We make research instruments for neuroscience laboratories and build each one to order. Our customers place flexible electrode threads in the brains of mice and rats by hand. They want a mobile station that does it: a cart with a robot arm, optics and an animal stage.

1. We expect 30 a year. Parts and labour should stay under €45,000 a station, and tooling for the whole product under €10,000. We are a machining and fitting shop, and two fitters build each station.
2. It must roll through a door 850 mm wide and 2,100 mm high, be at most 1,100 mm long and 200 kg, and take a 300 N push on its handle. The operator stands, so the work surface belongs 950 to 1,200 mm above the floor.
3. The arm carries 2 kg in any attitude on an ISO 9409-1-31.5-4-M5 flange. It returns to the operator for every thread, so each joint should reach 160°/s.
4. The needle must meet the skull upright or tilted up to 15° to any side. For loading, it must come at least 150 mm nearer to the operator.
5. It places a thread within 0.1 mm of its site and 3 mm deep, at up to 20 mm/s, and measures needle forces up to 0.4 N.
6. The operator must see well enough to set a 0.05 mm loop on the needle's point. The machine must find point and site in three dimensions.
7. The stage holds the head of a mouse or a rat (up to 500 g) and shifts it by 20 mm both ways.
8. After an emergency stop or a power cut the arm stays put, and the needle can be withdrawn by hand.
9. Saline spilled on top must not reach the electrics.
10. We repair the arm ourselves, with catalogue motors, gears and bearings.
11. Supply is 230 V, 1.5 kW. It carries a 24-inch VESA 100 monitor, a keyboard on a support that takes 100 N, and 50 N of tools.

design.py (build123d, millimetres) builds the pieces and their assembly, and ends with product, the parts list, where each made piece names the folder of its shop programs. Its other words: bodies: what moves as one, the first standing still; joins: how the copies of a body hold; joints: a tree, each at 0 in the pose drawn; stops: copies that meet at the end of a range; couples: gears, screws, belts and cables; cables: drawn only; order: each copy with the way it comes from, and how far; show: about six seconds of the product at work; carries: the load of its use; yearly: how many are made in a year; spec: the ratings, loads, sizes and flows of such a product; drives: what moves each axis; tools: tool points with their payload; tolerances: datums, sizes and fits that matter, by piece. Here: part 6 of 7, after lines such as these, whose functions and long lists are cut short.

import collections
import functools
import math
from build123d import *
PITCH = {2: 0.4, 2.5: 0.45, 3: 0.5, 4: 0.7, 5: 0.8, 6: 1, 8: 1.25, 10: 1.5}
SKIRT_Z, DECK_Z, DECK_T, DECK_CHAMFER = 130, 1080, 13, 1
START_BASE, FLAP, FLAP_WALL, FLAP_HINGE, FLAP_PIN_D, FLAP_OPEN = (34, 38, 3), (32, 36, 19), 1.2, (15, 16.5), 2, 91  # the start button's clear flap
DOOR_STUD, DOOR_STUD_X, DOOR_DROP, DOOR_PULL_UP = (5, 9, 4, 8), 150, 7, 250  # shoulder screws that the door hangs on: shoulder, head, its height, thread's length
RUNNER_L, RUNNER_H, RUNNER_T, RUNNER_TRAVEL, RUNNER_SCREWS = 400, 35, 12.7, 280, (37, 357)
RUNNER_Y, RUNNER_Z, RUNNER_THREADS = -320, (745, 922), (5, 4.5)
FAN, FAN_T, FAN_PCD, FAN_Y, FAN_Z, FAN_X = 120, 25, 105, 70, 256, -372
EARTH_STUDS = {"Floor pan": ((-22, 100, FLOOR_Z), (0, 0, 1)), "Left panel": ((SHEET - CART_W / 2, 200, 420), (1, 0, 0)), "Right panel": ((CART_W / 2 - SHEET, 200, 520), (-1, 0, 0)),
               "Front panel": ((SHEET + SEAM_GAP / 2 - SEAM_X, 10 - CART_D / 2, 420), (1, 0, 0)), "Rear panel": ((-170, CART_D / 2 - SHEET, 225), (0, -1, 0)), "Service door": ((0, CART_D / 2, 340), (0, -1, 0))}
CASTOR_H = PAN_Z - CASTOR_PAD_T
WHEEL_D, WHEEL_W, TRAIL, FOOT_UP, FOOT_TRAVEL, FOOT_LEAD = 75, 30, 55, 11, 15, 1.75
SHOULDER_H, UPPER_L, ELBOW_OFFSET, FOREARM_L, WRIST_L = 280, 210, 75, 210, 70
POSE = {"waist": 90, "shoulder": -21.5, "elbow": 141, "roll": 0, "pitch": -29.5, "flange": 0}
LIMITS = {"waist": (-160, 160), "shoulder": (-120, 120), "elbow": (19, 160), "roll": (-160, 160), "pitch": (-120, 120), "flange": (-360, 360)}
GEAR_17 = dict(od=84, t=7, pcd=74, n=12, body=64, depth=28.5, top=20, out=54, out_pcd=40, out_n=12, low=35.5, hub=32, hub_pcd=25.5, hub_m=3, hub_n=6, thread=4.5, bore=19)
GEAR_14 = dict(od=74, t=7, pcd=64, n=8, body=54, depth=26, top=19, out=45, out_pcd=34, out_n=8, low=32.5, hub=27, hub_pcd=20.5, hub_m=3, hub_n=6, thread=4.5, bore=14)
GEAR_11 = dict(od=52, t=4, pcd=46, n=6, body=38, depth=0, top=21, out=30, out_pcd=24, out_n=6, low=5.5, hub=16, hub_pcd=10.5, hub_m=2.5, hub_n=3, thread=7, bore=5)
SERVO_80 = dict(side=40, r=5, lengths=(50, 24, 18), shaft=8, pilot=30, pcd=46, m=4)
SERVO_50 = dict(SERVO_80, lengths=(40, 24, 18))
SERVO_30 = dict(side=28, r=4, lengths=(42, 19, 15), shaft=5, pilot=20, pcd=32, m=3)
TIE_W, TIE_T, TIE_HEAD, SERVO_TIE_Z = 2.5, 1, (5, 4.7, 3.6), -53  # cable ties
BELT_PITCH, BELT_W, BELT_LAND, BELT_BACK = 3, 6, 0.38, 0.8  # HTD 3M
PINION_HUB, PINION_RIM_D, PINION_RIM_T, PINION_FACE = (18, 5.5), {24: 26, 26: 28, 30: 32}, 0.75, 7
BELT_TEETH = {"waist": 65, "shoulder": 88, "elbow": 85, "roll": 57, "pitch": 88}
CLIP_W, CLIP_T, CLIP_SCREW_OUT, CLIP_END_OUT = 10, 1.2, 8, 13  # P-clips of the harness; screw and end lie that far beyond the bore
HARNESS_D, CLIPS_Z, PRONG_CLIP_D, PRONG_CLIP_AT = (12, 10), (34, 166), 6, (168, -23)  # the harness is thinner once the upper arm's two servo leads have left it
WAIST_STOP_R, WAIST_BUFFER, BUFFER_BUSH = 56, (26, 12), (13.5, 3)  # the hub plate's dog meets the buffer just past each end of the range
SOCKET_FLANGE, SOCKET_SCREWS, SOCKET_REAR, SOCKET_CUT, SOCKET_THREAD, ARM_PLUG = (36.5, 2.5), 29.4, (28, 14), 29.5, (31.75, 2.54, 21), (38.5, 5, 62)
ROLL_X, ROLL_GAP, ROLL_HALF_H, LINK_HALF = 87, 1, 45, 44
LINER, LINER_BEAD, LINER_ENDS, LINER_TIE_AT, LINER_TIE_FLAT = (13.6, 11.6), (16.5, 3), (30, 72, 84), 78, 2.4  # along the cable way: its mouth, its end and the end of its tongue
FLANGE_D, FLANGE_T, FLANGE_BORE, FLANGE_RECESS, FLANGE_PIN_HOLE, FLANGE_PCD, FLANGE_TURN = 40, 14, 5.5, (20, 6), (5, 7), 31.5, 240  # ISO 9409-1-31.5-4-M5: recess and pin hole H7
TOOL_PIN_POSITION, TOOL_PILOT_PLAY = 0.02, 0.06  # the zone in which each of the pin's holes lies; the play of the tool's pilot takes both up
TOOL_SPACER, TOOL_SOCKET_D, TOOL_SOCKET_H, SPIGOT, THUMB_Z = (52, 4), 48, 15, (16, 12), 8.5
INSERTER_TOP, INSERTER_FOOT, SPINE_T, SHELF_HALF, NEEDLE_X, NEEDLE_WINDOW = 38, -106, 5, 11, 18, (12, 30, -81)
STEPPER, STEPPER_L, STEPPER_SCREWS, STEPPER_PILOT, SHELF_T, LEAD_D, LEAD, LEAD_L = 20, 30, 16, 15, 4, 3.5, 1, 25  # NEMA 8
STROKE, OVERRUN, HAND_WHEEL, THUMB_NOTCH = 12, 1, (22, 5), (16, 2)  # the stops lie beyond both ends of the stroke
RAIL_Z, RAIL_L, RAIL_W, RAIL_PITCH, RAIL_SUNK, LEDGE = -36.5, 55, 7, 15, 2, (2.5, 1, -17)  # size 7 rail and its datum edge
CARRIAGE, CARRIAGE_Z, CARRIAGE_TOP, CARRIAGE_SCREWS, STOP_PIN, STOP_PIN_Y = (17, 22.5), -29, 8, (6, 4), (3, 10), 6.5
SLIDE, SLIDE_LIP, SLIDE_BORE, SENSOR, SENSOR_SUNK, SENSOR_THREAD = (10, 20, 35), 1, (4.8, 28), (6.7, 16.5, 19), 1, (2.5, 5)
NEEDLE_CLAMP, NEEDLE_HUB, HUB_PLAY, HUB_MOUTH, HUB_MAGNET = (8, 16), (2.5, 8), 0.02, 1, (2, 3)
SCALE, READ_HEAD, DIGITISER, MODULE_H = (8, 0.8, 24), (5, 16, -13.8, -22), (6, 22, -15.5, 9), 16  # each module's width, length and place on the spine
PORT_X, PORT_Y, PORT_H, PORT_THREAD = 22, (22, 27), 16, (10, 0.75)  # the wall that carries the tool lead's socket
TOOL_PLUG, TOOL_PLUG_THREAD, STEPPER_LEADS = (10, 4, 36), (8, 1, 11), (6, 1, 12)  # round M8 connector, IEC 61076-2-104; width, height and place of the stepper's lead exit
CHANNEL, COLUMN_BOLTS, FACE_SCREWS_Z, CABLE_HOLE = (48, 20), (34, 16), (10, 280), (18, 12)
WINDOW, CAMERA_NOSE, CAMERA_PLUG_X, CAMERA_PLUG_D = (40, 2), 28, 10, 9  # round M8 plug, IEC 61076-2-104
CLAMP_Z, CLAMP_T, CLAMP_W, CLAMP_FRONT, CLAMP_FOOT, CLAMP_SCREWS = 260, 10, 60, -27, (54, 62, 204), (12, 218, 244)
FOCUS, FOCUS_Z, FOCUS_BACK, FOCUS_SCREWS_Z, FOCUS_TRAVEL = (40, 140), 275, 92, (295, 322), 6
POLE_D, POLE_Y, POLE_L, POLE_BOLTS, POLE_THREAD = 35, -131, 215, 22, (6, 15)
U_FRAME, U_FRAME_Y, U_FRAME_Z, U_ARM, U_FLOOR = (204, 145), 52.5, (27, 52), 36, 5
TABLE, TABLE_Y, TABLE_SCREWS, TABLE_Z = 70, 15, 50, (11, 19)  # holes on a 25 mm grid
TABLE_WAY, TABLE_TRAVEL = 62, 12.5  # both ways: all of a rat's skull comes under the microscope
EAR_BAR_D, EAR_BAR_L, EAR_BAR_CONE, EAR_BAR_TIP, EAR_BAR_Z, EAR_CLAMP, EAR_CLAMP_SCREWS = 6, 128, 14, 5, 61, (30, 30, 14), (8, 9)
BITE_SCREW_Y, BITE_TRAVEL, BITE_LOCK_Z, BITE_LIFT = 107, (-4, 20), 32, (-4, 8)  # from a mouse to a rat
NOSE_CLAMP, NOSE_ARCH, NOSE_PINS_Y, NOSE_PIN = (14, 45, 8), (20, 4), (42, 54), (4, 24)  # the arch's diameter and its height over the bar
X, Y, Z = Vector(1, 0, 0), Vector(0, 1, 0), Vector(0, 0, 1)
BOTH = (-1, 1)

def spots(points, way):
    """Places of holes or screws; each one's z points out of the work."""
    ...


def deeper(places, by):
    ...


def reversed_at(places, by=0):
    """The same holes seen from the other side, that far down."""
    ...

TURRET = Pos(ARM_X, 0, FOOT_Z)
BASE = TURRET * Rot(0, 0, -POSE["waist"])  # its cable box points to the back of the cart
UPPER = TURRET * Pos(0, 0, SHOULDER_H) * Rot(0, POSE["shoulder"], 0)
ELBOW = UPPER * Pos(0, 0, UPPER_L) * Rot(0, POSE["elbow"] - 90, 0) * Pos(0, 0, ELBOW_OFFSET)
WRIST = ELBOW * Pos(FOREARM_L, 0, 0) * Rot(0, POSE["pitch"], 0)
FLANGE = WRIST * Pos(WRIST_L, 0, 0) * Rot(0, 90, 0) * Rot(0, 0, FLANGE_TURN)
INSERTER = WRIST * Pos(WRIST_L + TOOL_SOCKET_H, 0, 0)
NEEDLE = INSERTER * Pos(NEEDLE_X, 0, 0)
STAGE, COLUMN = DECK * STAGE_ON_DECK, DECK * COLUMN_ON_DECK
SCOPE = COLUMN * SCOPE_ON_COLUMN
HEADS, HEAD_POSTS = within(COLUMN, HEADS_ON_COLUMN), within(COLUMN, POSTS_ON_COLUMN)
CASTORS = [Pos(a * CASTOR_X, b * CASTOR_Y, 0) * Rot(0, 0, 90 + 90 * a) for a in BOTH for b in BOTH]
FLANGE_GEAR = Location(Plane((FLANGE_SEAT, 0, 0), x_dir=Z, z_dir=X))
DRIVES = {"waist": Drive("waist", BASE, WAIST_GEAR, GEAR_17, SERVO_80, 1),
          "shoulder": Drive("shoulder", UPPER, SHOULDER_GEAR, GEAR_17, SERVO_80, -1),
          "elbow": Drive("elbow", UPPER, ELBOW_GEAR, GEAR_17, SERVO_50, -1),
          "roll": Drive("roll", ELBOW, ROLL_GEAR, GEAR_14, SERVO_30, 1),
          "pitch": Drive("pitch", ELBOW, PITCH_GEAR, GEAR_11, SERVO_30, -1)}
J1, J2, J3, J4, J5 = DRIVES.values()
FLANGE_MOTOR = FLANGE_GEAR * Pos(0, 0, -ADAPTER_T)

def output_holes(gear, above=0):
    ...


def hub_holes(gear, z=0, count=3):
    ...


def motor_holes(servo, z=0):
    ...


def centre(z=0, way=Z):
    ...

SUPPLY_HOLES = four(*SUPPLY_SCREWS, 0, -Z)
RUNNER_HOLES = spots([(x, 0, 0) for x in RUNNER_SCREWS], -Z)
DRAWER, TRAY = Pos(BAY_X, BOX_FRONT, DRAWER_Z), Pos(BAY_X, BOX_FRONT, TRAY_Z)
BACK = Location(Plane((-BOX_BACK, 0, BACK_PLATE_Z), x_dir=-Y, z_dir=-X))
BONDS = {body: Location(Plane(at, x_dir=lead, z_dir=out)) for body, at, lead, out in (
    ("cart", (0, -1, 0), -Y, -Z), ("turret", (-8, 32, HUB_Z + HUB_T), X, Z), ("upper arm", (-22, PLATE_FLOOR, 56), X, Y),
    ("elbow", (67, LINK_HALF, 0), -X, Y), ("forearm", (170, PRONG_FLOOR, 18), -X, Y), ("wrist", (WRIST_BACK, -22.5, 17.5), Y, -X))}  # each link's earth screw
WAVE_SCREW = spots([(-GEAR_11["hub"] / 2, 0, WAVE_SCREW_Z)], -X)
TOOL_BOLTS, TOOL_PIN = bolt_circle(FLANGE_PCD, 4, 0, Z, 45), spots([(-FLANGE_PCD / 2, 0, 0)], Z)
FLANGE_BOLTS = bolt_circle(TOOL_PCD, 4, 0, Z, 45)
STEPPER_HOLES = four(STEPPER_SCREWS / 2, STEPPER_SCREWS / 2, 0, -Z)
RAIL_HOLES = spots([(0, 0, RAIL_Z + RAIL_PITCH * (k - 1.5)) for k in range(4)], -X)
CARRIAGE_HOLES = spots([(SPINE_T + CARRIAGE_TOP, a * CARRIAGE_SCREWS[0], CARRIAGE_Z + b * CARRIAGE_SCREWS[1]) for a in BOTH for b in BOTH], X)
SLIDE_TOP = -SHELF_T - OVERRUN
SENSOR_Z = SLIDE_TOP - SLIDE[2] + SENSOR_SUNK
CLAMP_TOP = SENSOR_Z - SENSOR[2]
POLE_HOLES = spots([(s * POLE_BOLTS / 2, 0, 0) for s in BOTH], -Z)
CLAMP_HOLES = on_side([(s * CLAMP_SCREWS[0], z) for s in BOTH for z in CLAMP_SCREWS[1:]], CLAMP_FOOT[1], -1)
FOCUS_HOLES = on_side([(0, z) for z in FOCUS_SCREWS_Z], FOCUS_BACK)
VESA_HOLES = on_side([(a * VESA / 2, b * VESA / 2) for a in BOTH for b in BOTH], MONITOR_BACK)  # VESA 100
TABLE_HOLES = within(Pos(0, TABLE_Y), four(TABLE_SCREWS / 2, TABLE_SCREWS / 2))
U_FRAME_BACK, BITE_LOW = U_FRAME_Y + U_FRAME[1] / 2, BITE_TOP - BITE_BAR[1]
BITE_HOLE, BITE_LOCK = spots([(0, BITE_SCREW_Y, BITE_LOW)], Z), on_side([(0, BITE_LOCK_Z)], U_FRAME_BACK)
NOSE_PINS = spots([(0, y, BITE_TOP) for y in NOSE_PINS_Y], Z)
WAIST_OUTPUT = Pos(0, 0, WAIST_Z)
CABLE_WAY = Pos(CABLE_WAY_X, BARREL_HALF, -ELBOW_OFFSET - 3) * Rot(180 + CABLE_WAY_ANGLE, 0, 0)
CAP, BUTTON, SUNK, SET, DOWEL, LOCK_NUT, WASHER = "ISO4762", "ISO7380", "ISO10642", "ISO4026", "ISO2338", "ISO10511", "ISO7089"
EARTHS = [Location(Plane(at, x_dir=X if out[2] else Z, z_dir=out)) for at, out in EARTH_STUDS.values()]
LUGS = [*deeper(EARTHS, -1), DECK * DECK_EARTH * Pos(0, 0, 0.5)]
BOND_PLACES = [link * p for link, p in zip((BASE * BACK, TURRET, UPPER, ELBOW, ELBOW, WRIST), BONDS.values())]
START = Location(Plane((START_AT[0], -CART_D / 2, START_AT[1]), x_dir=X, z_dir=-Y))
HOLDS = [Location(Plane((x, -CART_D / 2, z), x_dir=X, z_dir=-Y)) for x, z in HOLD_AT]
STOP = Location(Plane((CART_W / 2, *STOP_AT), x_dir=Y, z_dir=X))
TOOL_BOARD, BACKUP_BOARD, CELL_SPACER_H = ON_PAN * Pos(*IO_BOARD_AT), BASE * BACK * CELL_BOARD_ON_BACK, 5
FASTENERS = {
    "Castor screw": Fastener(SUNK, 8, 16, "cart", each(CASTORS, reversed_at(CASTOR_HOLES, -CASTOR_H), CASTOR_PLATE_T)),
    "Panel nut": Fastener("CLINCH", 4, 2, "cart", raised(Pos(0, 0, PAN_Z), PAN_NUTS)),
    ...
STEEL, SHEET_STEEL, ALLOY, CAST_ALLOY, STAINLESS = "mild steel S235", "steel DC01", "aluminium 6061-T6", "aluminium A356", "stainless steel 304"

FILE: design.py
MADE = {(STEEL, "light grey paint"): ["Floor pan", "Castor pad", "Post", "Long bottom rail", "Short bottom rail", "Long top rail", "Short top rail", "Handle rail"],
        (SHEET_STEEL, "black paint"): ["Partition", "Bay liner"],
        (STEEL, "zinc steel"): ["Large motor plate", "Small motor plate"],
        (SHEET_STEEL, "white paint"): ["Left panel", "Right panel", "Front panel", "Rear panel", "Service door", "Well cover"],
        ("aluminium 5052-H32", "white paint"): ["Drawer", "Drawer front", "Keyboard tray", "Tray front", "Well rim"],
        (SHEET_STEEL, "zinc steel"): ["Fan bracket", "Connector plate", "Belt guard"],
        (STAINLESS, "stainless steel"): ["Push handle", "Drawer pull", "Head post", "Ear bar", "Bite bar"],
        ("stainless steel 303", "stainless steel"): ["Tool flange", "Needle clamp", "Needle guide", "Tool socket", "Pitch input shaft"],
        (CAST_ALLOY, "white paint"): ["Base", "Turret"],
        (ALLOY, "white paint"): ["Deck", "Waist carrier", "Upper arm drive half", "Upper arm cable half", "Elbow", "Forearm", "Wrist", "Nose ring"],
        (ALLOY, "aluminium"): ["Handle spacer", "Cradle plate", "Cradle post", "Hub plate", "Motor pillar", "Large pulley", "Middle pulley", "Small pulley", "Roll motor bracket", "Wrist trunnion", "Flange motor adapter",
                               "Inserter frame", "Inserter slide", "Column", "Column neck", "Shelf", "Tilt plate", "Head bracket", "Head barrel", "Head cap", "Scope clamp", "Stereotaxic frame", "Ear bar clamp",
                               "Bite bar slide", "Nose clamp", "Pitch input carrier", "Elbow reducer spacer"],
        (ALLOY, "black paint"): ["Bed", "Bed leg"],
        (ALLOY, "#33383b paint"): ["Scope bracket"],
        ("aluminium 5052-H32", "#464b4e paint"): ["Column face"],
        ("PA12", "white paint"): ["Upper arm drive cover", "Upper arm cable cover", "Elbow near cover", "Elbow far cover", "Forearm cover", "Throat cover", "Wrist cap", "Inserter cover"],
        ("PA12", "white plastic"): ["Elbow cable liner"],
        ("acetal (POM)", "black plastic"): ["Waist cable guide", "Roll cable guide"],
        ("aluminium 5052-H32", "black anodised aluminium"): ["Tool spacer"],
        ("rubber EPDM", "black rubber"): ["Well seal"],
        ("FR4", "green"): ["Tool board", "Encoder backup board"]}


def threads(places, d, length, male=False, pitch=None):
    return [{"male": male, "d": d, "pitch": pitch or PITCH[d], "from": point(p), "to": point(p * Pos(0, 0, -length))} for p in places]


def point(place):
    return [round(v, 3) for v in place.position]


def way(frame, v):
    return [round(c, 5) for c in (frame * Pos(v)).position - frame.position]


def unit(bought, **parts):
    """The parts of one bought unit: material, finish, grams and threads of each."""
    return {name.replace("_", " "): dict(zip(("bought", "material", "finish", "grams", "threads"), (bought, *entry))) for name, entry in parts.items()}


def reducer(name, bought, g, grams):
    tool = threads(deeper(FLANGE_BOLTS, -g["top"]), 3, g["thread"]) if g is GEAR_11 else []
    lock = threads(WAVE_SCREW, 3, 5.9) if g is GEAR_11 else []
    return unit(bought, **{f"{name} reducer housing": ("alloy steel", "grey steel", grams[0]),
                           f"{name} reducer output": ("bearing steel", "bright steel", grams[1], threads(output_holes(g), 3, g["thread"]) + tool),
                           f"{name} wave generator": ("alloy steel", "bright steel", grams[2], threads(hub_holes(g, -g["low"], g["hub_n"]), g["hub_m"], g["thread"]) + lock)})


def servo(name, bought, m, grams):
    return unit(bought, **{f"{name} servo stator": ("laminated steel", "black paint", grams[0], threads(motor_holes(m), m["m"], 7)), f"{name} servo rotor": ("steel", "bright steel", grams[1]),
                           f"{name} servo brake": ("steel", "grey steel", grams[2]), f"{name} servo encoder": ("PBT", "black plastic", grams[3])})


def coupling_thread(thread, start, male):
    d, pitch, end = thread
    return threads(centre(end), d, end - start, male, pitch)


def fastener_entry(name, f):
    if f.kind == "spacer":
        return {"bought": f"aluminium round spacer M{f.m} x {f.length}, plain, outside {2 * f.m}", "material": "aluminium", "finish": "aluminium"}
    if f.kind == "washer":
        return {"bought": f"toothed lock washer M{f.m}", "material": "spring steel", "finish": "zinc steel"}
    if f.kind == "shoulder":
        return {"bought": f"shoulder screw {DOOR_STUD[0]} x {f.length}, M{f.m}, 12.9", "material": "alloy steel 12.9", "finish": "blackened steel", "grams": 3.4, "threads": threads(centre(-2), f.m, DOOR_STUD[3] - 2, True)}
    if "thumb" in f.kind:
        return {"bought": f"knurled thumb screw M{f.m} x {f.length}" + ", cone point" * ("cone" in f.kind), "material": "stainless steel 303", "finish": "stainless steel", "threads": threads(centre(), f.m, f.length, True)}
    if f.kind == "weld stud":
        return {"bought": f"weld stud M{f.m} x {f.length}, ISO 13918 PT, steel 4.8, copper plated", "material": STEEL, "finish": "copper plated steel", "threads": threads(centre(f.length), f.m, f.length - 2, True)}
    size = f"M{f.m}" if f.kind in ("ISO4035", "CLINCH", LOCK_NUT, WASHER) else f"{f.m}x{f.length}" if f.kind in (DOWEL, "TAPPING") else f"M{f.m}x{f.length}"
    if name.endswith(("housing screw", "output screw", "stop screw", "Hub bolt", "Nose screw", "Flange screw")):  # they carry a joint's torque
        return {"bought": f"{f.kind} {size} {10.9 if f.kind == BUTTON else 12.9}", "finish": "blackened steel"}
    return {"bought": f"{f.kind} {size}", "finish": "blackened steel" if name.startswith(("Upper arm cover", "Elbow cover", "Forearm cover", "Column face")) else "zinc steel" if f.kind in ("CLINCH", "STUD") else "stainless steel"}


PINION_THREAD = threads(spots([(PINION_HUB[0] / 2, 0, PINION_HUB[1] / 2)], X), 3, 6.4)
BOUGHT = {
    **unit("levelling castor, 75 x 30 nylon wheel, 92 plate, rubber foot on a self-locking M12 lead screw, 500 kg", Castor_plate=("steel", "light grey paint", 430), Castor_body=("aluminium", "light grey paint", 620),
           Castor_foot=("steel", "black rubber", 210), Castor_thumb_wheel=("PA6", "#5a1418 plastic", 20), Castor_wheel=("PA6", "black plastic", 140)),
    **unit(f"ball-bearing drawer slide {RUNNER_H} x {RUNNER_L}, opens {RUNNER_TRAVEL}, tapped M4, with 20 N hold-in and hold-out detents, 25 kg", Runner_cabinet_rail=("steel", "zinc steel", 230, threads(RUNNER_HOLES, 4, RUNNER_THREADS[0])),
           Runner_drawer_rail=("steel", "zinc steel", 150, threads(reversed_at(RUNNER_HOLES, RUNNER_T), 4, RUNNER_THREADS[1]))),
    **unit("six-axis servo controller 230 V 1 kVA, with brake outputs and two-channel inputs for stop and hold", Arm_controller=("steel", "grey paint", 10000)),
    **unit("industrial computer 230 V 350 W, with USB and Ethernet", Computer=("steel", "black paint", 9000)),
    **unit("enclosed power supply 230 V to 24 V 150 W, 6.5 A, with terminal cover", Power_supply=("aluminium", "aluminium", 480, threads(SUPPLY_HOLES, 3, 4))),
    **unit("configurable safety relay 24 V, with two-channel stop, monitored start and two-hand inputs, 2 outputs of 3 NO contacts 6 A, screw mounting", Safety_relay=("PA6", "yellow plastic", 300)),
    **unit("finger-safe terminal block 230 V 16 A, four ways of live, neutral and earth, with a seven-way earth bar", Terminal_block=("PA6", "grey plastic", 150)),
    **unit("crimp ring lug M4 for 2.5 mm2, earth", Earth_lug=("copper", "tin", 1)),
    **unit("crimp ring lug M3 for two leads of 1.5 mm2, earth", Link_earth_lug=("copper", "tin", 0.5)),
    **unit(f"fan {FAN} x {FAN_T}, 24 V 0.16 A", Fan=("PBT", "black plastic", 160)),
    **unit(f"split cable gland with cord grip, five leads, for an {CABLE_HOLE[0]} hole", Column_gland=("PA6", "black plastic", 12)),
    **unit("round panel connector M8, 8 poles and screen, IEC 61076-2-104, screw-in M10 x 0.75, with leads, 30 V 1.5 A",
           Tool_lead_socket=("brass", "nickel", 6, threads(centre(), PORT_THREAD[0], PORT_Y[1] - PORT_Y[0], True, PORT_THREAD[1]) + coupling_thread(TOOL_PLUG_THREAD, TOOL_PLUG[1], True))),
    **unit("moulded round cable plug M8 with screw ring, 8 poles and screen, IEC 61076-2-104, 30 V 1.5 A", Tool_lead_plug=("PA6", "black plastic", 6, coupling_thread(TOOL_PLUG_THREAD, TOOL_PLUG[1], False))),
    **{name: {"bought": f"nylon P-clip {d} mm, {CLIP_W} wide, M4, black", "material": "PA6", "finish": "black plastic", "grams": grams, "flexible": True}
       for name, d, grams in (("Harness clip", HARNESS_D[0], 1), ("Elbow loop clip", HARNESS_D[1], 0.9), ("Prong clip", PRONG_CLIP_D, 0.6))},
    **{name: {"bought": f"cable tie {TIE_W} x {length}, nylon, 80 N", "material": "PA6", "finish": "black plastic", "grams": 0.4, "flexible": True}
       for name, length in (("Servo tie", 160), ("Liner tie", 160), ("Turret tie", 160), ("Waist tie", 200))},
    **unit("IEC appliance inlet with switch and fuse, C14, 10 A, screwed", Mains_inlet=("PA6", "black plastic", 30)),
    **unit("push button 22 mm, 1 NO, 24 V 3 A, with return spring and a clear flap on a torque hinge", Start_button_body=("PA6", "black plastic", 36, threads(centre(), 22, 14, True, 1.5)),
           Start_button_cap=("PC", "#6fc9a0 plastic", 3), Start_button_flap=("PC", "clear", 4)),
    **unit("push button 22 mm, 1 NO and 1 NC, 24 V 3 A, with return spring and raised collar, IP65", Hold_button_body=("PA6", "black plastic", 38, threads(centre(), 22, 14, True, 1.5)),
           Hold_button_cap=("PC", "white plastic", 3)),
    **unit("emergency stop button 22 mm, 34 mm head, twist release, 2 NC, 24 V 3 A", Stop_button_body=("PA6", "black plastic", 42, threads(centre(), 22, 14, True, 1.5)), Stop_button_head=("PA6", "red plastic", 9)),
    **unit("guard with two horns for a 22 mm stop button", Stop_guard=("PC", "#d9a520 plastic", 18)),
    **unit("fixing ring M22 x 1.5", Button_nut=("PA6", "grey plastic", 4, threads(centre(), 22, 6, False, 1.5))),
    **unit("wireless keyboard", Keyboard=("ABS", "black plastic", 480)),
    **unit("wireless mouse", Mouse=("ABS", "black plastic", 90)),
    **{name: entry for use, ways in (("Arm", "insert 19-28, 26 ways of size 20 and 2 of size 16, key N, 600 V 7.5 A"), ("Signal", "insert 19-35, 66 ways, screened, key A, 60 V 3 A")) for name, entry in {
        **unit(f"circular flange socket MIL-DTL-38999 series III, shell 19, {ways}", **{f"{use} socket": ("aluminium", "nickel", 35, coupling_thread(SOCKET_THREAD, ARM_PLUG[1], True))}),
        **unit(f"circular cable plug with screw ring and cable clamp, MIL-DTL-38999 series III, shell 19, {ways}", **{f"{use} plug": ("aluminium", "nickel", 75, coupling_thread(SOCKET_THREAD, ARM_PLUG[1], False))})}.items()},
    **unit("slim keyed plug of the small servos, with two latches, 12 ways, 400 V 2 A", Servo_plug=("PBT", "black plastic", 1)),
    **unit("user connector with cord grip, 9 ways, keyed, 24 V 1 A", User_connector=("PA6", "black plastic", 18)),
    **unit(f"polyurethane buffer {WAIST_BUFFER[0]} x {WAIST_BUFFER[1]}, 95 Shore A, counterbored for M8, with a bonded steel bush", Waist_buffer=("polyurethane rubber", "black rubber", 5.5), Waist_buffer_bush=("steel", "zinc steel", 2)),
    **reducer("Waist", "strain wave reducer, high-torque hollow unit 17, 100 to 1, 31 N m rated, 51 average, 70 peak, bore 19", GEAR_17, (680, 200, 120)),
    **reducer("Shoulder", "strain wave reducer, high-torque hollow unit 17, 120 to 1, 31 N m rated, 51 average, 70 peak, bore 19", GEAR_17, (680, 200, 120)),
    **reducer("Elbow", "strain wave reducer, high-torque hollow unit 17, 100 to 1, 31 N m rated, 51 average, 70 peak, bore 19", GEAR_17, (680, 200, 120)),
    **reducer("Roll", "strain wave reducer, high-torque hollow unit 14, 80 to 1, 10 N m rated, 14 average, 30 peak, bore 14", GEAR_14, (483, 142, 74)),
    **reducer("Wrist", "strain wave reducer, flat unit 11, 80 to 1, 4.5 N m rated, 10 peak", GEAR_11, (150, 45, 25)),
    **servo("Large", "AC servo motor 200 V 80 W, 0.255 N m, to 6500 rpm, with 24 V brake and 17-bit absolute encoder", SERVO_80, (280, 90, 170, 40)),
    **servo("Middle", "AC servo motor 200 V 50 W, 0.16 N m, to 6500 rpm, with 24 V brake and 17-bit absolute encoder", SERVO_50, (210, 75, 170, 40)),
    **servo("Small", "AC servo motor 200 V 30 W, 0.095 N m, to 6500 rpm, with 24 V brake and 17-bit absolute encoder", SERVO_30, (125, 35, 70, 20)),
    **unit(f"flanged timing pulley HTD 3M, {J1.pinion_teeth} teeth, 6 mm belt, bore 8", Large_pinion=("aluminium", "aluminium", 17, PINION_THREAD)),
    **unit(f"flanged timing pulley HTD 3M, {J2.pinion_teeth} teeth, 6 mm belt, bore 8", Middle_pinion=("aluminium", "aluminium", 11, PINION_THREAD)),
    **unit(f"flanged timing pulley HTD 3M, {J3.pinion_teeth} teeth, 6 mm belt, bore 8", Elbow_pinion=("aluminium", "aluminium", 13, PINION_THREAD)),
    **unit(f"flanged timing pulley HTD 3M, {J4.pinion_teeth} teeth, 6 mm belt, bore 5", Small_pinion=("aluminium", "aluminium", 18, PINION_THREAD)),
    **{f"{name.title()} belt": {"bought": f"timing belt HTD {BELT_PITCH * teeth}-3M-{BELT_W}", "material": "rubber CR", "finish": "black rubber", "flexible": True} for name, teeth in BELT_TEETH.items()},
    **unit("sealed ball bearing 6810-2RS, 50 x 65 x 7", Arm_bearing_outer_ring=("bearing steel", "ground steel", 29), Arm_bearing_inner_ring=("bearing steel", "ground steel", 23)),
    **unit("sealed ball bearing 6806-2RS, 30 x 42 x 7", Wrist_bearing_outer_ring=("bearing steel", "ground steel", 14), Wrist_bearing_inner_ring=("bearing steel", "ground steel", 11)),
    **unit("sealed ball bearing 6704-2RS, 20 x 27 x 4", Input_bearing_outer_ring=("bearing steel", "ground steel", 3.3), Input_bearing_inner_ring=("bearing steel", "ground steel", 2.6)),
    **unit(f"profile rail and carriage miniature 7, standard, {RAIL_L} long, tapped M3 from below, 0.98 kN", Needle_rail=("bearing steel", "ground steel", 12, threads(deeper(RAIL_HOLES, SPINE_T), 3, 4.8)), Needle_carriage=("bearing steel", "ground steel", 10, threads(CARRIAGE_HOLES, 2, 3.2))),
    **unit("lead screw stepper motor NEMA 8 x 30, 24 V 0.5 A, screw 3.5 x 1, with a hand wheel on its rear shaft", Needle_stepper=("laminated steel", "black paint", 50, threads(STEPPER_HOLES, 2, 3)), Needle_lead_screw=("stainless steel 303", "rolled steel", 12),
           Needle_hand_wheel=("PA6", "light grey plastic", 2), Needle_lead_nut=("brass", "brass", 2, threads(centre(SLIDE_TOP), 6, 7, True))),
    **unit("miniature S-beam force sensor 0.5 N, with overload stops to 40 N, 5 V bridge, M2.5 thread and stud",
           Force_sensor=("aluminium", "aluminium", 6, threads(centre(SENSOR_Z), *SENSOR_THREAD) + threads(centre(CLAMP_TOP), SENSOR_THREAD[0], SENSOR_THREAD[1] - 1, True))),
    **unit("potted bridge digitiser, 24 bit, 5 V, RS-485", Force_digitiser=("PBT", "black plastic", 3)),
    **unit("read head of an absolute magnetic linear encoder, 1 um, 5 V, RS-485", Needle_read_head=("aluminium", "black paint", 3)),
    **unit(f"absolute magnetic scale, self-adhesive, {SCALE[0]} x {SCALE[2]}", Needle_scale=("stainless steel 304", "dark grey paint", 0.8)),
    "Electrode carrier": {"bought": "flexible electrode thread with a 0.05 loop at its tip, on a sterile carrier with its connector", "material": "PC", "finish": "white plastic", "grams": 1, "prop": True},
    **unit("tungsten shuttle needle 0.1 with an etched 0.04 point, in a 0.3 tube and a 1 mm shank, on a 2.5 hub of magnetic stainless steel", Needle=("stainless steel 420", "bright steel", 0.5)),
    "Needle magnet": {"bought": f"MAGNET {HUB_MAGNET[0]}x{HUB_MAGNET[1]}", "finish": "nickel"},
    **unit("machine vision camera 29 x 29, USB 5 V 3 W by a round M8 socket, with its plug and a C-mount lens", Stereo_camera=("aluminium", "black paint", 170)),
    **unit(f"glass window {WINDOW[0]} x {WINDOW[1]}", Head_window=("glass", "clear", 6)),
    **unit("dovetail focus stage with self-locking worm and lock knob", Focus_stage_base=("aluminium", "black paint", 430, threads(FOCUS_HOLES, 5, 8)), Focus_stage_table=("aluminium", "black paint", 90, threads(CLAMP_HOLES, 4, 7))),
    **unit("zoom video microscope 0.7 to 4.5 x, with C-mount camera, USB 5 V 3 W", Microscope_barrel=("aluminium", "black paint", 420), Microscope_mount=("aluminium", "aluminium", 30), Microscope_camera=("aluminium", "black paint", 190)),
    **unit(f"monitor pole {POLE_D} with VESA 100 head", Monitor_pole=("aluminium", "aluminium", 700, threads(POLE_HOLES, *POLE_THREAD))),
    **unit("monitor 23.8 inch, 24 V 25 W, USB-C video, VESA 100", Monitor=("ABS", "#38393b plastic", 2500, threads(VESA_HOLES, 4, 10)), Monitor_screen=("glass", "#0c0d0f plastic", 500)),
    **unit(f"XY dovetail stage {TABLE} x {TABLE}, {2 * TABLE_TRAVEL:g} of travel each way, with self-locking micrometer screws", Stage_table_base=("aluminium", "black paint", 190, threads(reversed_at(TABLE_HOLES), 6, 10)),
           Stage_table_saddle=("aluminium", "black paint", 150), Stage_table_top=("aluminium", "black paint", 120, threads(deeper(TABLE_HOLES, -U_FRAME_Z[0]), 4, 8))),
    **{name: entry for side in ("Left", "Right") for name, entry in unit(f"gooseneck LED spot lamp 24 V 3 W, M10 stud, {side.lower()}", **{
        f"{side} gooseneck": ("steel", "chrome", 130, threads(centre(), 10, DECK_T + 8, True)), f"{side} lamp head": ("aluminium", "black paint", 14)}).items()},
}


def copies(name, *numbers):
    return [f"{name}-{k}" for k in numbers or range(1, len(FASTENERS[name].places) + 1)]


def ones(*names):
    return [name if name[-1].isdigit() or name[0] == "@" else f"{name}-1" for name in names]


def motor(name, k):
    return [f"{name} servo {part}-{k}" for part in ("stator", "brake", "encoder")]


# For each belt drive: the link that carries it, its reducer and copy, its servo and copy, its pulley and its pinion.
TRAINS = {"waist": ("cart", "Waist", 1, "Large", 1, "Large pulley-1", "Large pinion-1"),
          "shoulder": ("upper arm", "Shoulder", 1, "Large", 2, "Large pulley-2", "Middle pinion-1"),
          "elbow": ("upper arm", "Elbow", 1, "Middle", 1, "Large pulley-3", "Elbow pinion-1"),
          "roll": ("elbow", "Roll", 1, "Small", 1, "Middle pulley-1", "Small pinion-1"),
          "pitch": ("forearm", "Wrist", 1, "Small", 2, "Small pulley-1", "Small pinion-2")}
RATIOS = {"waist": 100, "shoulder": 120, "elbow": 100, "roll": 80, "pitch": 80, "flange": 80}
CASTOR_NUMBERS = range(1, len(CASTORS) + 1)

BODIES = {
    "cart": [],
    "turret": ones("Turret", "Hub plate", "Turret tie", "Waist cable guide", "Waist reducer output", "Shoulder reducer output", "Arm bearing outer ring-1"),
    "upper arm": ones("Upper arm drive half", "Upper arm cable half", "Upper arm drive cover", "Upper arm cable cover", "Shoulder reducer housing", "Elbow reducer housing", "Elbow reducer spacer", "Large motor plate-2", "Large motor plate-3",
                      "Shoulder belt", "Elbow belt", "Harness clip", "Elbow loop clip") + motor("Large", 2) + motor("Middle", 1) + copies("Arm bearing inner ring", 1, 2),
    "elbow": ones("Elbow", "Elbow near cover", "Elbow far cover", "Elbow reducer output", "Arm bearing outer ring-2", "Roll reducer housing", "Roll motor bracket", "Roll belt", "Servo plug-1", "Servo tie-1",
                  "Elbow cable liner", "Liner tie") + motor("Small", 1),
    "forearm": ones("Forearm", "Forearm cover-1", "Forearm cover-2", "Throat cover", "User connector", "Roll reducer output", "Roll cable guide", "Wrist reducer housing-1", "Small motor plate", "Pitch belt",
                    "Pitch input carrier", "Input bearing inner ring", "Wrist trunnion", "Wrist bearing inner ring", "Servo plug-2", "Servo tie-2", "Prong clip") + motor("Small", 2),
    "wrist": ones("Wrist", "Wrist cap", "Wrist reducer output-1", "Wrist bearing outer ring", "Flange motor adapter", "Wrist reducer housing-2", "Nose ring", "Servo plug-3", "Servo tie-3") + motor("Small", 3),
    "flange": ones("Tool flange", "Wrist reducer output-2", "Tool spacer", "Tool socket", "Inserter frame", "Inserter cover", "Needle rail", "Needle stepper", "Needle guide", "Tool lead socket", "Tool lead plug",
                   "Force digitiser", "Needle read head", "Electrode carrier"),
    "needle": ones("Inserter slide", "Needle carriage", "Needle lead nut", "Needle scale", "Force sensor", "Needle clamp", "Needle magnet", "Needle"),
    **{f"{joint} input": [f"{gear} wave generator-{k}", pulley] for joint, (_, gear, k, _, _, pulley, _) in TRAINS.items()},
    **{f"{joint} rotor": [f"{size} servo rotor-{k}", pinion] for joint, (_, _, _, size, k, _, pinion) in TRAINS.items()},
    "flange rotor": ["Small servo rotor-3", "Wrist wave generator-2"],
    "needle rotor": ones("Needle lead screw", "Needle hand wheel"),
    "drawer": ones("Drawer", "Drawer front", "Drawer pull") + copies("Runner drawer rail", 1, 2),
    "tray": ones("Keyboard tray", "Tray front", "Keyboard", "Mouse") + copies("Runner drawer rail", 3, 4),
    "focus": ones("Focus stage table", "Scope clamp", "Microscope barrel", "Microscope mount", "Microscope camera"),
    "saddle": ones("Stage table saddle"),
    "stage": ones("Stage table top", "Stereotaxic frame") + copies("Ear bar clamp", 1, 2),
    **{f"ear bar {k}": [f"Ear bar-{k}"] for k in (1, 2)},
    "bite slide": ones("Bite bar slide"),
    "bite bar": ones("Bite bar"),
    "nose clamp": ones("Nose clamp"),
    "start cap": ones("Start button cap"),
    "start flap": ones("Start button flap"),
    **{f"hold cap {k}": [f"Hold button cap-{k}"] for k in (1, 2)},
    "stop head": ones("Stop button head"),
    **{f"castor {k}": [f"Castor body-{k}"] for k in CASTOR_NUMBERS},
    **{f"{part} {k}": [f"Castor {part}-{k}"] for k in CASTOR_NUMBERS for part in ("wheel", "foot", "thumb wheel")},
}
BODIES["pitch input"] += ones("Pitch input shaft", "Input bearing outer ring")
for fastener_name, fastener in FASTENERS.items():
    for number, copy_name in enumerate(copies(fastener_name)):
        carrier = fastener.body if isinstance(fastener.body, str) else fastener.body[number]
        if carrier != "cart":
            BODIES[carrier].append(copy_name)
for number, carrier in enumerate(BONDS, 1):
    if carrier != "cart":
        BODIES[carrier].append(f"Link earth lug-{number}")


def joint(name, on, moves, frame, axis=Z, kind="hinge", **more):
    return {"name": name, "type": kind, "on": on, "moves": moves, "at": point(frame), "axis": way(frame, axis), **more}


def arm_joint(name, on, moves, frame, axis):
    return joint(name, on, moves, frame, axis, range=[limit - POSE[name] for limit in LIMITS[name]])


def output_sense(name):
    """+1 where a reducer's own axis points along its joint's."""
    return -1 if name in ("shoulder", "elbow") else 1


# The arm stands sunk in the deck: at the ends of the shoulder's range it would meet the deck or the stage, and the controller fences them off.
JOINTS = [
    arm_joint("waist", "cart", "turret", TURRET * WAIST_OUTPUT, Z),
    arm_joint("shoulder", "turret", "upper arm", UPPER, Y),
    arm_joint("elbow", "upper arm", "elbow", UPPER * Pos(0, 0, UPPER_L), Y),
    arm_joint("roll", "elbow", "forearm", ELBOW * Pos(ROLL_X, 0, 0), X),
    arm_joint("pitch", "forearm", "wrist", WRIST, Y),
    arm_joint("flange", "wrist", "flange", WRIST * FLANGE_GEAR, Z),
    joint("needle", "flange", "needle", NEEDLE * Pos(0, 0, CARRIAGE_Z), -Z, "slide", range=[-OVERRUN, STROKE + OVERRUN]),
    *[joint(f"{name} input", TRAINS[name][0], f"{name} input", drive.link * drive.gear_at) for name, drive in DRIVES.items()],
    *[joint(f"{name} rotor", TRAINS[name][0], f"{name} rotor", drive.link * drive.belt_at * Pos(drive.centres, 0, 0)) for name, drive in DRIVES.items()],
    joint("flange rotor", "wrist", "flange rotor", WRIST * FLANGE_MOTOR),
    joint("needle rotor", "flange", "needle rotor", NEEDLE),
    joint("drawer", "cart", "drawer", DRAWER, -Y, "slide", range=[0, RUNNER_TRAVEL], holds_by=ones("Runner drawer rail-1", "Runner cabinet rail-1")),
    joint("tray", "cart", "tray", TRAY, -Y, "slide", range=[0, RUNNER_TRAVEL], holds_by=ones("Runner drawer rail-3", "Runner cabinet rail-3")),
    joint("focus", "cart", "focus", SCOPE * Pos(0, CLAMP_FOOT[1], CLAMP_Z), Z, "slide", range=[-FOCUS_TRAVEL, FOCUS_TRAVEL], holds_by=ones("Focus stage table", "Focus stage base")),
    joint("saddle", "cart", "saddle", STAGE * Pos(0, TABLE_Y, TABLE_Z[0]), Y, "slide", range=[-TABLE_TRAVEL, TABLE_TRAVEL], holds_by=ones("Stage table saddle", "Stage table base")),
    joint("stage", "saddle", "stage", STAGE * Pos(0, TABLE_Y, TABLE_Z[1]), X, "slide", range=[-TABLE_TRAVEL, TABLE_TRAVEL], holds_by=ones("Stage table top", "Stage table saddle")),
    *[joint(f"ear bar {k}", "stage", f"ear bar {k}", STAGE * Pos(s * U_FRAME[0] / 2, 0, EAR_BAR_Z), s * X, "slide", range=[-2 * EAR_BAR_TIP, U_FRAME[0] / 2], comes_out=True,
            holds_by=[f"Ear bar thumb screw-{k}", f"Ear bar-{k}"]) for k, s in zip((1, 2), BOTH)],
    joint("bite slide", "stage", "bite slide", STAGE * Pos(0, U_FRAME_BACK, BITE_LOCK_Z), Z, "slide", range=list(BITE_LIFT), holds_by=ones("Bite slide screw", "Bite bar slide")),
    joint("bite bar", "bite slide", "bite bar", STAGE * BITE_HOLE[0], Y, "slide", range=list(BITE_TRAVEL), holds_by=ones("Bite bar screw", "Bite bar")),
    joint("nose clamp", "bite bar", "nose clamp", STAGE * NOSE_PINS[1], Z, "slide", range=[0, NOSE_PIN[1] - NOSE_CLAMP[2] + 1], comes_out=True, holds_by=ones("Nose clamp screw", "Nose clamp pin-2")),
    joint("start", "cart", "start cap", START, -Z, "slide", range=[0, 3]),
    joint("start flap", "cart", "start flap", START * Pos(0, *FLAP_HINGE), -X, range=[0, FLAP_OPEN], holds_by=ones("Start button flap", "Start button body")),
    *[joint(f"hold {k}", "cart", f"hold cap {k}", p, -Z, "slide", range=[0, 3]) for k, p in zip((1, 2), HOLDS)],
    joint("stop", "cart", "stop head", STOP, -Z, "slide", range=[0, 5]),  # it latches in, and is turned to let go
    *[joint(f"swivel {k}", "cart", f"castor {k}", p * Pos(0, 0, CASTOR_H)) for k, p in zip(CASTOR_NUMBERS, CASTORS)],
    *[joint(f"wheel {k}", f"castor {k}", f"wheel {k}", p * Pos(-TRAIL, 0, WHEEL_D / 2), Y) for k, p in zip(CASTOR_NUMBERS, CASTORS)],
    # Each foot is wound down to the floor, and from there 4 further, which jacks the cart off its wheel; the range ends at the floor
    *[joint(f"foot {k}", f"castor {k}", f"foot {k}", p * Pos(0, 0, CASTOR_H / 2), -Z, "slide", range=[0, FOOT_UP], holds_by=[f"Castor foot-{k}", f"Castor thumb wheel-{k}"])
      for k, p in zip(CASTOR_NUMBERS, CASTORS)],
    *[joint(f"thumb wheel {k}", f"castor {k}", f"thumb wheel {k}", p * Pos(0, 0, CASTOR_H / 2)) for k, p in zip(CASTOR_NUMBERS, CASTORS)],
]

STOPS = [{"joint": name, "at": at, "between": ones(*pair)} for name, ends, pair in (
    ("needle", (-OVERRUN,), ("Inserter slide", "Inserter frame")), ("needle", (STROKE + OVERRUN,), ("Needle carriage", "Needle stop pin")),
    ("drawer", (0, RUNNER_TRAVEL), ("Runner drawer rail-1", "Runner cabinet rail-1")), ("tray", (0, RUNNER_TRAVEL), ("Runner drawer rail-3", "Runner cabinet rail-3")),
    ("focus", (-FOCUS_TRAVEL, FOCUS_TRAVEL), ("Focus stage table", "Focus stage base")),
    ("saddle", (-TABLE_TRAVEL, TABLE_TRAVEL), ("Stage table saddle", "Stage table base")), ("stage", (-TABLE_TRAVEL, TABLE_TRAVEL), ("Stage table top", "Stage table saddle")),
    *[(f"ear bar {k}", (-2 * EAR_BAR_TIP,), ("Ear bar-1", "Ear bar-2")) for k in (1, 2)],
    ("bite slide", BITE_LIFT, ("Bite bar slide", "Bite slide screw")), ("bite bar", BITE_TRAVEL, ("Bite bar", "Bite bar screw")), ("nose clamp", (0,), ("Nose clamp", "Bite bar")),
    *[(f"foot {k}", (0,), (f"Castor foot-{k}", f"Castor thumb wheel-{k}")) for k in CASTOR_NUMBERS],
    ("start", (3,), ("Start button cap", "Start button body")), ("start flap", (0, FLAP_OPEN), ("Start button flap", "Start button body")),
    *[(f"hold {k}", (3,), (f"Hold button cap-{k}", f"Hold button body-{k}")) for k in (1, 2)],
    ("stop", (5,), ("Stop button head", "Stop button body"))) for at in ends]

COUPLES = [
    *[{"follows": f"{name} input", "drive": name, "ratio": -RATIOS[name] * output_sense(name), "between": [f"{gear} wave generator-{k}", f"{gear} reducer output-{k}"], "unit": True} for name, (_, gear, k, *_) in TRAINS.items()],
    *[{"follows": f"{name} rotor", "drive": f"{name} input", "between": [pinion, pulley], "belt": f"{name.title()} belt-1"} for name, (*_, pulley, pinion) in TRAINS.items()],
    {"follows": "flange rotor", "drive": "flange", "ratio": -RATIOS["flange"], "between": ["Wrist wave generator-2", "Wrist reducer output-2"], "unit": True},
    {"follows": "needle rotor", "drive": "needle", "ratio": 360 / LEAD, "between": ["Needle lead screw-1", "Needle lead nut-1"], "unit": True},
    *[{"follows": f"thumb wheel {k}", "drive": f"foot {k}", "ratio": 360 / FOOT_LEAD, "between": [f"Castor thumb wheel-{k}", f"Castor foot-{k}"], "unit": True} for k in CASTOR_NUMBERS],
]

SERVO_TORQUE, SERVO_PEAK, EFFICIENCY = {"Large": 0.255, "Middle": 0.16, "Small": 0.095}, 3, 0.65  # N m; times rated; of belt and reducer


def servo_drive(name, size, k, most, speed):
    """What the servo gives through its belt and reducer, as far as the reducer bears it (most: its rated and its peak torque)."""
    belt = DRIVES[name].teeth / DRIVES[name].pinion_teeth if name in DRIVES else 1
    torque = SERVO_TORQUE[size] * belt * RATIOS[name] * EFFICIENCY
    return {"joint": name, "by": [f"{size} servo stator-{k}", f"{size} servo rotor-{k}"], "rated": round(min(torque, most[0]), 1), "peak": round(min(SERVO_PEAK * torque, most[1]), 1), "speed": speed, "brake": True}


SERVO_DRIVES = [servo_drive("waist", "Large", 1, (31, 70), 250), servo_drive("shoulder", "Large", 2, (31, 70), 187), servo_drive("elbow", "Middle", 1, (31, 70), 250),
                servo_drive("roll", "Small", 1, (10, 30), 300), servo_drive("pitch", "Small", 2, (4.5, 10), 300), servo_drive("flange", "Small", 3, (4.5, 10), 300)]

# Every screw in the arm, the inserter and the castors is also set with thread locker, which has no join of its own here
# The feet of column, lamps, stage and bed are sealed to the deck all round with neutral silicone, which has no piece of its own here
JOINS = [
    *[["Floor pan-1", copy, "weld"] for name in ("Castor pad", "Post") for copy in copies(name, 1, 2, 3, 4)],
    *[["Floor pan-1", f"{side} bottom rail-{k}", "weld"] for side in ("Long", "Short") for k in (1, 2)],
    *[["Handle rail-1", f"Post-{k}", "weld"] for k in (1, 2)],
    *[[f"{sheet}-1", copy, "weld"] for copy, sheet in zip(copies("Earth stud"), EARTH_STUDS)],
    *[[copy, f"{sheet}-1", "press"] for name, sheet in (("Panel nut", "Floor pan"), ("Case stud", "Floor pan"), ("Door nut", "Rear panel"), ("Inlet nut", "Rear panel"), ("Fan nut", "Fan bracket")) for copy in copies(name)],
    *[[f"Long {level} rail-{rail}", f"Post-{post}", "weld"] for level in ("bottom", "top") for rail, post in ((1, 1), (1, 3), (2, 2), (2, 4))],
    *[[f"Short {level} rail-{rail}", f"Post-{post}", "weld"] for level in ("bottom", "top") for rail, post in ((1, 1), (1, 2), (2, 3), (2, 4))],
    *[[f"Partition-{k}", f"Long top rail-{rail}", "weld"] for k in (1, 2) for rail in (1, 2)],
    *[["Bay liner-1", f"Partition-{k}", "weld"] for k in (1, 2)],
    ["Tray front-1", "Keyboard tray-1", "weld"],
    ["Well rim-1", "Deck-1", "glue"],
    *[[copy, "Keyboard tray-1", "rests"] for copy in ones("Keyboard", "Mouse")],
    *[[copy, seat_copy, "press"] for pin, seat_copy in (("Foot pin", "Cradle plate-1"), ("Carrier pin", "Waist carrier-1"), ("Hub pin", "Hub plate-1"), ("Bridge pin", "Upper arm drive half-1"), ("Tool pin", "Tool socket-1"),
                                                       ("Clocking pin", "Tool socket-1"), ("Needle stop pin", "Inserter frame-1"), ("Shelf pin", "Column neck-1"), ("Nose clamp pin", "Nose clamp-1")) for copy in copies(pin)],
    *[[copy, f"Head post-{k // 2 + 1}", "press"] for k, copy in enumerate(copies("Head post pin"))],
    *[[f"Servo plug-{k}", f"Small servo encoder-{k}", "snap"] for k in (1, 2, 3)],
    *[[f"Servo tie-{k}", f"Small servo brake-{k}", "tie"] for k in (1, 2, 3)],
    ["Waist tie-1", "Large servo brake-1", "tie"],
    ["Turret tie-1", "Tie post-1", "tie"],
    ["Elbow cable liner-1", "Elbow-1", "glue"],
    ["Liner tie-1", "Elbow cable liner-1", "tie"],
    ["Needle scale-1", "Inserter slide-1", "glue"],
    ["Needle magnet-1", "Needle clamp-1", "glue"],
    ["Needle-1", "Needle magnet-1", "magnet"],
    *[[ring, housing, "press"] for ring, housing in (("Arm bearing outer ring-1", "Turret-1"), ("Arm bearing outer ring-2", "Elbow-1"), ("Wrist bearing outer ring-1", "Wrist-1"),
                                                     ("Input bearing outer ring-1", "Small pulley-1"), ("Input bearing inner ring-1", "Pitch input carrier-1"))],
    *[[f"Head window-{k}", f"Head barrel-{k}", "glue"] for k in (1, 2)],
]

TOLERANCES = {
    "Tool flange": {"features": [{"at": [FLANGE_RECESS[0] / 2, 0, -FLANGE_RECESS[1] / 2], "size": "H7"},
                                 {"at": point(TOOL_PIN[0] * Pos(0, 0, -FLANGE_PIN_HOLE[1] / 2)), "size": "H7", "position": TOOL_PIN_POSITION}]},
    "Tool socket": {"features": [{"at": point(TOOL_PIN[0] * Pos(0, 0, TOOL_SOCKET_H / 2)), "position": TOOL_PIN_POSITION}]},
}


def put(names, frame=Pos(), toward=Z, travel=40):
    return [{"put": ones(*([names] if isinstance(names, str) else names)), "from": way(frame, toward), "travel": travel}]


def lead_in(names, *path):
    return [{"put": ones(*([names] if isinstance(names, str) else names)), "path": [list(move) for move in path]}]


def drive_in(*names, only=None, back=False, further=3, then=None):
    """Each screw comes in along its own axis; those that point one way go in one step. then: its further way out, from where it stands."""
    steps = {}
    for name in names:
        f = FASTENERS[name]
        for k, p in enumerate(f.places, 1):
            if not only or k in only:
                out = way(p, (-Z if back else Z) * (f.length + further))
                steps.setdefault((name, tuple(out), *map(tuple, then(p.position) if then else ())), []).append(f"{name}-{k}")
    return [{"put": put_in, "path": [list(move) for move in key[1:]]} for key, put_in in steps.items()]


def group(name, *steps):
    return [{"group": name, "steps": [step for some in steps for step in some]}]


def bring(name, frame=Pos(), toward=Z, travel=60):
    return [{"put": [f"@{name}"], "from": way(frame, toward), "travel": travel}]


def first(*names):
    return [{"put": ones(*names)}]


def earthed(k):
    """Stud, lug, toothed washer and nut of one sheet's earth lead."""
    return drive_in("Earth stud", only=(k,)) + put(f"Earth lug-{k}", EARTHS[k - 1], Z, 15) + drive_in("Earth washer", "Earth nut", only=(k,), further=12)


def bonded(body):
    """Toothed washer, lug and screw of one link's earth lead."""
    k = list(BONDS).index(body) + 1
    return drive_in("Link earth washer", only=(k,)) + put(f"Link earth lug-{k}", BOND_PLACES[k - 1], Z, 10) + drive_in("Link earth screw", only=(k,))


def reducer_parts(name, k=1):
    return [f"{name} {part}-{k}" for part in ("reducer housing", "reducer output", "wave generator")]


def motor_group(name, plate):
    _, _, _, size, k, _, pinion = TRAINS[name]
    at = DRIVES[name].link * DRIVES[name].motor_at
    return group(f"{name} motor", first(*motor(size, k), f"{size} servo rotor-{k}"), put(plate, at, Z, 25), drive_in(f"{name.title()} motor screw"), put(pinion, at, Z, 25), drive_in(f"{name.title()} pinion screw"))


def pulley_steps(name):
    return put(TRAINS[name][5], DRIVES[name].link * DRIVES[name].gear_at, -Z, 15) + drive_in(f"{name.title()} pulley screw")


def belt_step(name):
    """The endless belt is slipped over both pulleys with its motor slid inward, and then tensioned; "wound" is the nearest word"""
    return [{"put": [f"{name.title()} belt-1"], "in_place": "wound"}]


def tied(name):
    return [{"put": ones(name), "in_place": "tied"}]


def bearing(name, k=1):
    return [f"{name} bearing {ring} ring-{k}" for ring in ("outer", "inner")]


ARM_STEPS = [
    *motor_group("waist", "Large motor plate-1"), *motor_group("shoulder", "Large motor plate-2"), *motor_group("elbow", "Large motor plate-3"),
    *motor_group("roll", "Roll motor bracket"), *motor_group("pitch", "Small motor plate"),
    *group("hub plate", first("Hub plate"), bonded("turret")),
    *group("waist", first("Waist carrier"), put(["Waist buffer", "Waist buffer bush"]), drive_in("Carrier pin", "Waist stop screw"), put(copies("Motor pillar", 1, 2, 3, 4), toward=-Z), drive_in("Pillar screw"),
           put(reducer_parts("Waist")), drive_in("Waist housing screw"), pulley_steps("waist"), put("Waist cable guide", travel=70),
           bring("hub plate", travel=40), drive_in("Waist output screw", "Tie post", "Tie post screw"), tied("Turret tie"), drive_in("Hub pin", back=True), put("Turret"), drive_in("Hub bolt", "Barrel plug"),
           bring("waist motor", toward=-Z), belt_step("waist"), drive_in("Waist tension screw"), tied("Waist tie")),
    *group("back plate", first("Connector plate"), bonded("cart"), put(["Arm socket", "Signal socket"], BASE * BACK), drive_in("Socket screw", "Backup board spacer"),
           put("Encoder backup board", BACKUP_BOARD), drive_in("Backup board screw")),
    *group("upper arm", first("Upper arm drive half"), drive_in("Bridge pin"), put(reducer_parts("Shoulder"), toward=Y, travel=100), drive_in("Shoulder housing screw"),
           put("Elbow reducer spacer", toward=Y, travel=100), put(reducer_parts("Elbow"), toward=Y, travel=100), drive_in("Elbow housing screw"), pulley_steps("shoulder"), pulley_steps("elbow"),
           bring("shoulder motor", toward=-Y, travel=120), bring("elbow motor", toward=-Y, travel=120), belt_step("shoulder"), belt_step("elbow"), drive_in("Shoulder tension screw", "Elbow tension screw")),
    *group("roll reducer", first(*reducer_parts("Roll")), pulley_steps("roll")),
    *group("elbow", first("Elbow"), bring("roll reducer", ELBOW, X, 70), drive_in("Roll housing screw"), put("Roll cable guide", ELBOW, X, 70),
           bring("roll motor", toward=Y, travel=70), belt_step("roll"), drive_in("Roll tension screw"), lead_in("Servo plug-1", way(ELBOW, -8 * Z), (0, 30, 0)), tied("Servo tie-1"), bonded("elbow")),
    *group("pitch pulley", first("Small pulley"), put(bearing("Input"), toward=Y, travel=10), put("Pitch input carrier", toward=Y, travel=10)),
    *group("wrist", first("Wrist"), put(bearing("Wrist"), toward=Y), bonded("wrist"), put("Wrist cap", WRIST, -X), drive_in("Wrist cap screw")),
    *group("flange motor", first(*motor("Small", 3), "Small servo rotor-3"), put("Flange motor adapter", WRIST, X), drive_in("Flange motor screw"),
           put(reducer_parts("Wrist", 2), WRIST, X), drive_in("Wave generator screw", further=22), put("Servo plug-3", toward=Y, travel=10), tied("Servo tie-3")),
    *group("arm", first("Base"), bring("waist", travel=160), drive_in("Carrier bolt"), bring("back plate", BASE * BACK), drive_in("Connector plate screw"),
           bring("upper arm", toward=-Y, travel=140), drive_in("Shoulder output screw"), bring("elbow", toward=Y, travel=120), drive_in("Elbow output screw"),
           put("Elbow cable liner", ELBOW * CABLE_WAY, Z, LINER_ENDS[2]), tied("Liner tie"), put(bearing("Arm", 1), toward=Y), put(bearing("Arm", 2), toward=Y), put("Upper arm cable half", toward=Y), drive_in("Bridge screw"),
           put(["Harness clip", "Elbow loop clip"], toward=Y), drive_in("Clip washer", "Clip screw", only=(1, 2)), bonded("upper arm"),
           put("Forearm", ELBOW, X), drive_in("Roll output screw"), bonded("forearm"), put("Throat cover", toward=Y, travel=90), drive_in("Throat screw"),
           bring("wrist", ELBOW, X, 90), put(reducer_parts("Wrist", 1), toward=-Y), drive_in("Pitch output screw"),
           put("Pitch input shaft", toward=-Y, travel=20), bring("pitch pulley", toward=-Y, travel=20), drive_in("Pitch housing screw", "Pitch pulley screw"),
           put("Wrist trunnion", toward=Y), drive_in("Trunnion screw"), bring("pitch motor", toward=-Y, travel=100), belt_step("pitch"), drive_in("Pitch tension screw"), lead_in("Servo plug-2", way(ELBOW, 8 * Z), (0, 30, 0)),
           tied("Servo tie-2"), put("Prong clip", toward=Y), drive_in("Clip washer", "Clip screw", only=(3,)),
           put("User connector", ELBOW), drive_in("User connector screw"), bring("flange motor", WRIST, X, 110), put("Nose ring", WRIST, X), drive_in("Nose screw"),
           put("Tool flange", WRIST, X), drive_in("Flange screw"),
           put(["Upper arm drive cover", "Elbow near cover", "Forearm cover-1"], toward=-Y), put(["Upper arm cable cover", "Elbow far cover", "Forearm cover-2"], toward=Y),
           drive_in("Upper arm cover screw", "Elbow cover screw", "Forearm cover screw")),
]

INSERTER_STEPS = [
    *group("tool socket", first("Tool socket"), drive_in("Tool pin", back=True), drive_in("Clocking pin"), put("Tool spacer", FLANGE, -Z)),
    *group("needle clamp", first("Needle clamp"), put("Needle magnet", NEEDLE, -Z, 15)),
    *group("needle slide", first("Inserter slide"), put("Needle scale", NEEDLE, -Y, 10), put("Force sensor", NEEDLE, -Z), drive_in("Sensor screw", further=30), bring("needle clamp", NEEDLE, -Z, 40),
           put(["Needle rail", "Needle carriage"], INSERTER, -X), drive_in("Carriage screw")),
    *group("inserter", first("Inserter frame"), put("Tool lead socket", INSERTER, Y, 10), put(["Needle stepper", "Needle lead screw", "Needle hand wheel", "Needle lead nut"], NEEDLE), drive_in("Stepper screw"),
           lead_in("@needle slide", way(INSERTER, (SLIDE_TOP + LEAD_L + 1) * -Z), way(INSERTER, 40 * X)), drive_in("Rail screw"), drive_in("Needle stop pin", back=True),
           put(["Needle read head", "Force digitiser"], INSERTER, X), drive_in("Module screw"), put("Inserter cover", INSERTER, X, 40), drive_in("Inserter cover screw"),
           put("Needle", NEEDLE, -Z, 60), put("Needle guide", NEEDLE, -Z, 40), drive_in("Guide screw", further=12), put("Electrode carrier", INSERTER, Y, 10), drive_in("Electrode screw")),
]

OPTICS_STEPS = [
    *[step for k, head, post_at in zip((1, 2), HEADS, HEAD_POSTS) for step in (
        *group(f"barrel {k}", first(f"Head barrel-{k}"), put(f"Head window-{k}", head, Z, 80)),
        *group(f"head {k}", first(f"Head post-{k}"), drive_in("Head post pin", only=(2 * k - 1, 2 * k)), put(f"Tilt plate-{k}", post_at, -Y), drive_in("Tilt plate screw", only=(2 * k - 1, 2 * k)), put(f"Head bracket-{k}", head, -Y), drive_in("Head bracket screw", only=(2 * k - 1, 2 * k)),
               put(f"Stereo camera-{k}", head, Z, 80), drive_in("Camera lock screw", only=range(3 * k - 2, 3 * k + 1)), bring(f"barrel {k}", head, -Z, 80), put(f"Head cap-{k}", head, Z, 80), drive_in("Head screw", only=range(4 * k - 3, 4 * k + 1))))],
    *group("microscope", first("Scope bracket"), put(["Focus stage base", "Focus stage table"], SCOPE, -Y), drive_in("Focus stage screw"), put("Scope clamp", SCOPE, -Y), drive_in("Scope clamp screw"),
           put(["Microscope barrel", "Microscope mount", "Microscope camera"], SCOPE, Z, 120), drive_in("Scope lock screw")),
    *group("shelf", first("Shelf"), put("Monitor pole"), drive_in("Pole bolt"), bring("head 1", toward=-Z), bring("head 2", toward=-Z), drive_in("Head post bolt")),
]

DECK_STEPS = group(
    "deck", first("Deck"), put(copies("Cradle post", 1, 2, 3, 4), toward=-Z), drive_in("Cradle top screw"), put("Cradle plate", toward=-Z), drive_in("Cradle bolt", "Foot pin"),
    put("Belt guard", toward=-Z), drive_in("Belt guard screw"), put("Well rim"),
    put("Column"), drive_in("Column screw"), put("Column neck"), drive_in("Neck bolt", "Shelf pin"),
    put(["Stage table base", "Stage table saddle", "Stage table top"]), drive_in("Stage table bolt"), put("Stereotaxic frame"), drive_in("Stereotaxic frame screw"),
    put(copies("Bed leg", 1, 2, 3, 4)), drive_in("Bed leg bolt"), put("Bed"), drive_in("Bed screw"), put("Bite bar slide"), drive_in("Bite slide screw"), put("Bite bar"), drive_in("Bite bar screw", "Nose clamp screw"),
    group("nose clamp", first("Nose clamp"), drive_in("Nose clamp pin", back=True)), bring("nose clamp"),
    put(copies("Ear bar clamp", 1, 2)), drive_in("Ear clamp screw"), put("Ear bar-1", toward=-X, travel=110), put("Ear bar-2", toward=X, travel=110), drive_in("Ear bar thumb screw"),
    put(["Left gooseneck", "Left lamp head"]), put(["Right gooseneck", "Right lamp head"]), drive_in("Lamp washer", "Lamp nut", further=9),
    put("Column gland", toward=-Z), drive_in("Gland screw"), drive_in("Earth washer", only=(len(LUGS),)), put(f"Earth lug-{len(LUGS)}", toward=-Z), drive_in("Earth screw"))
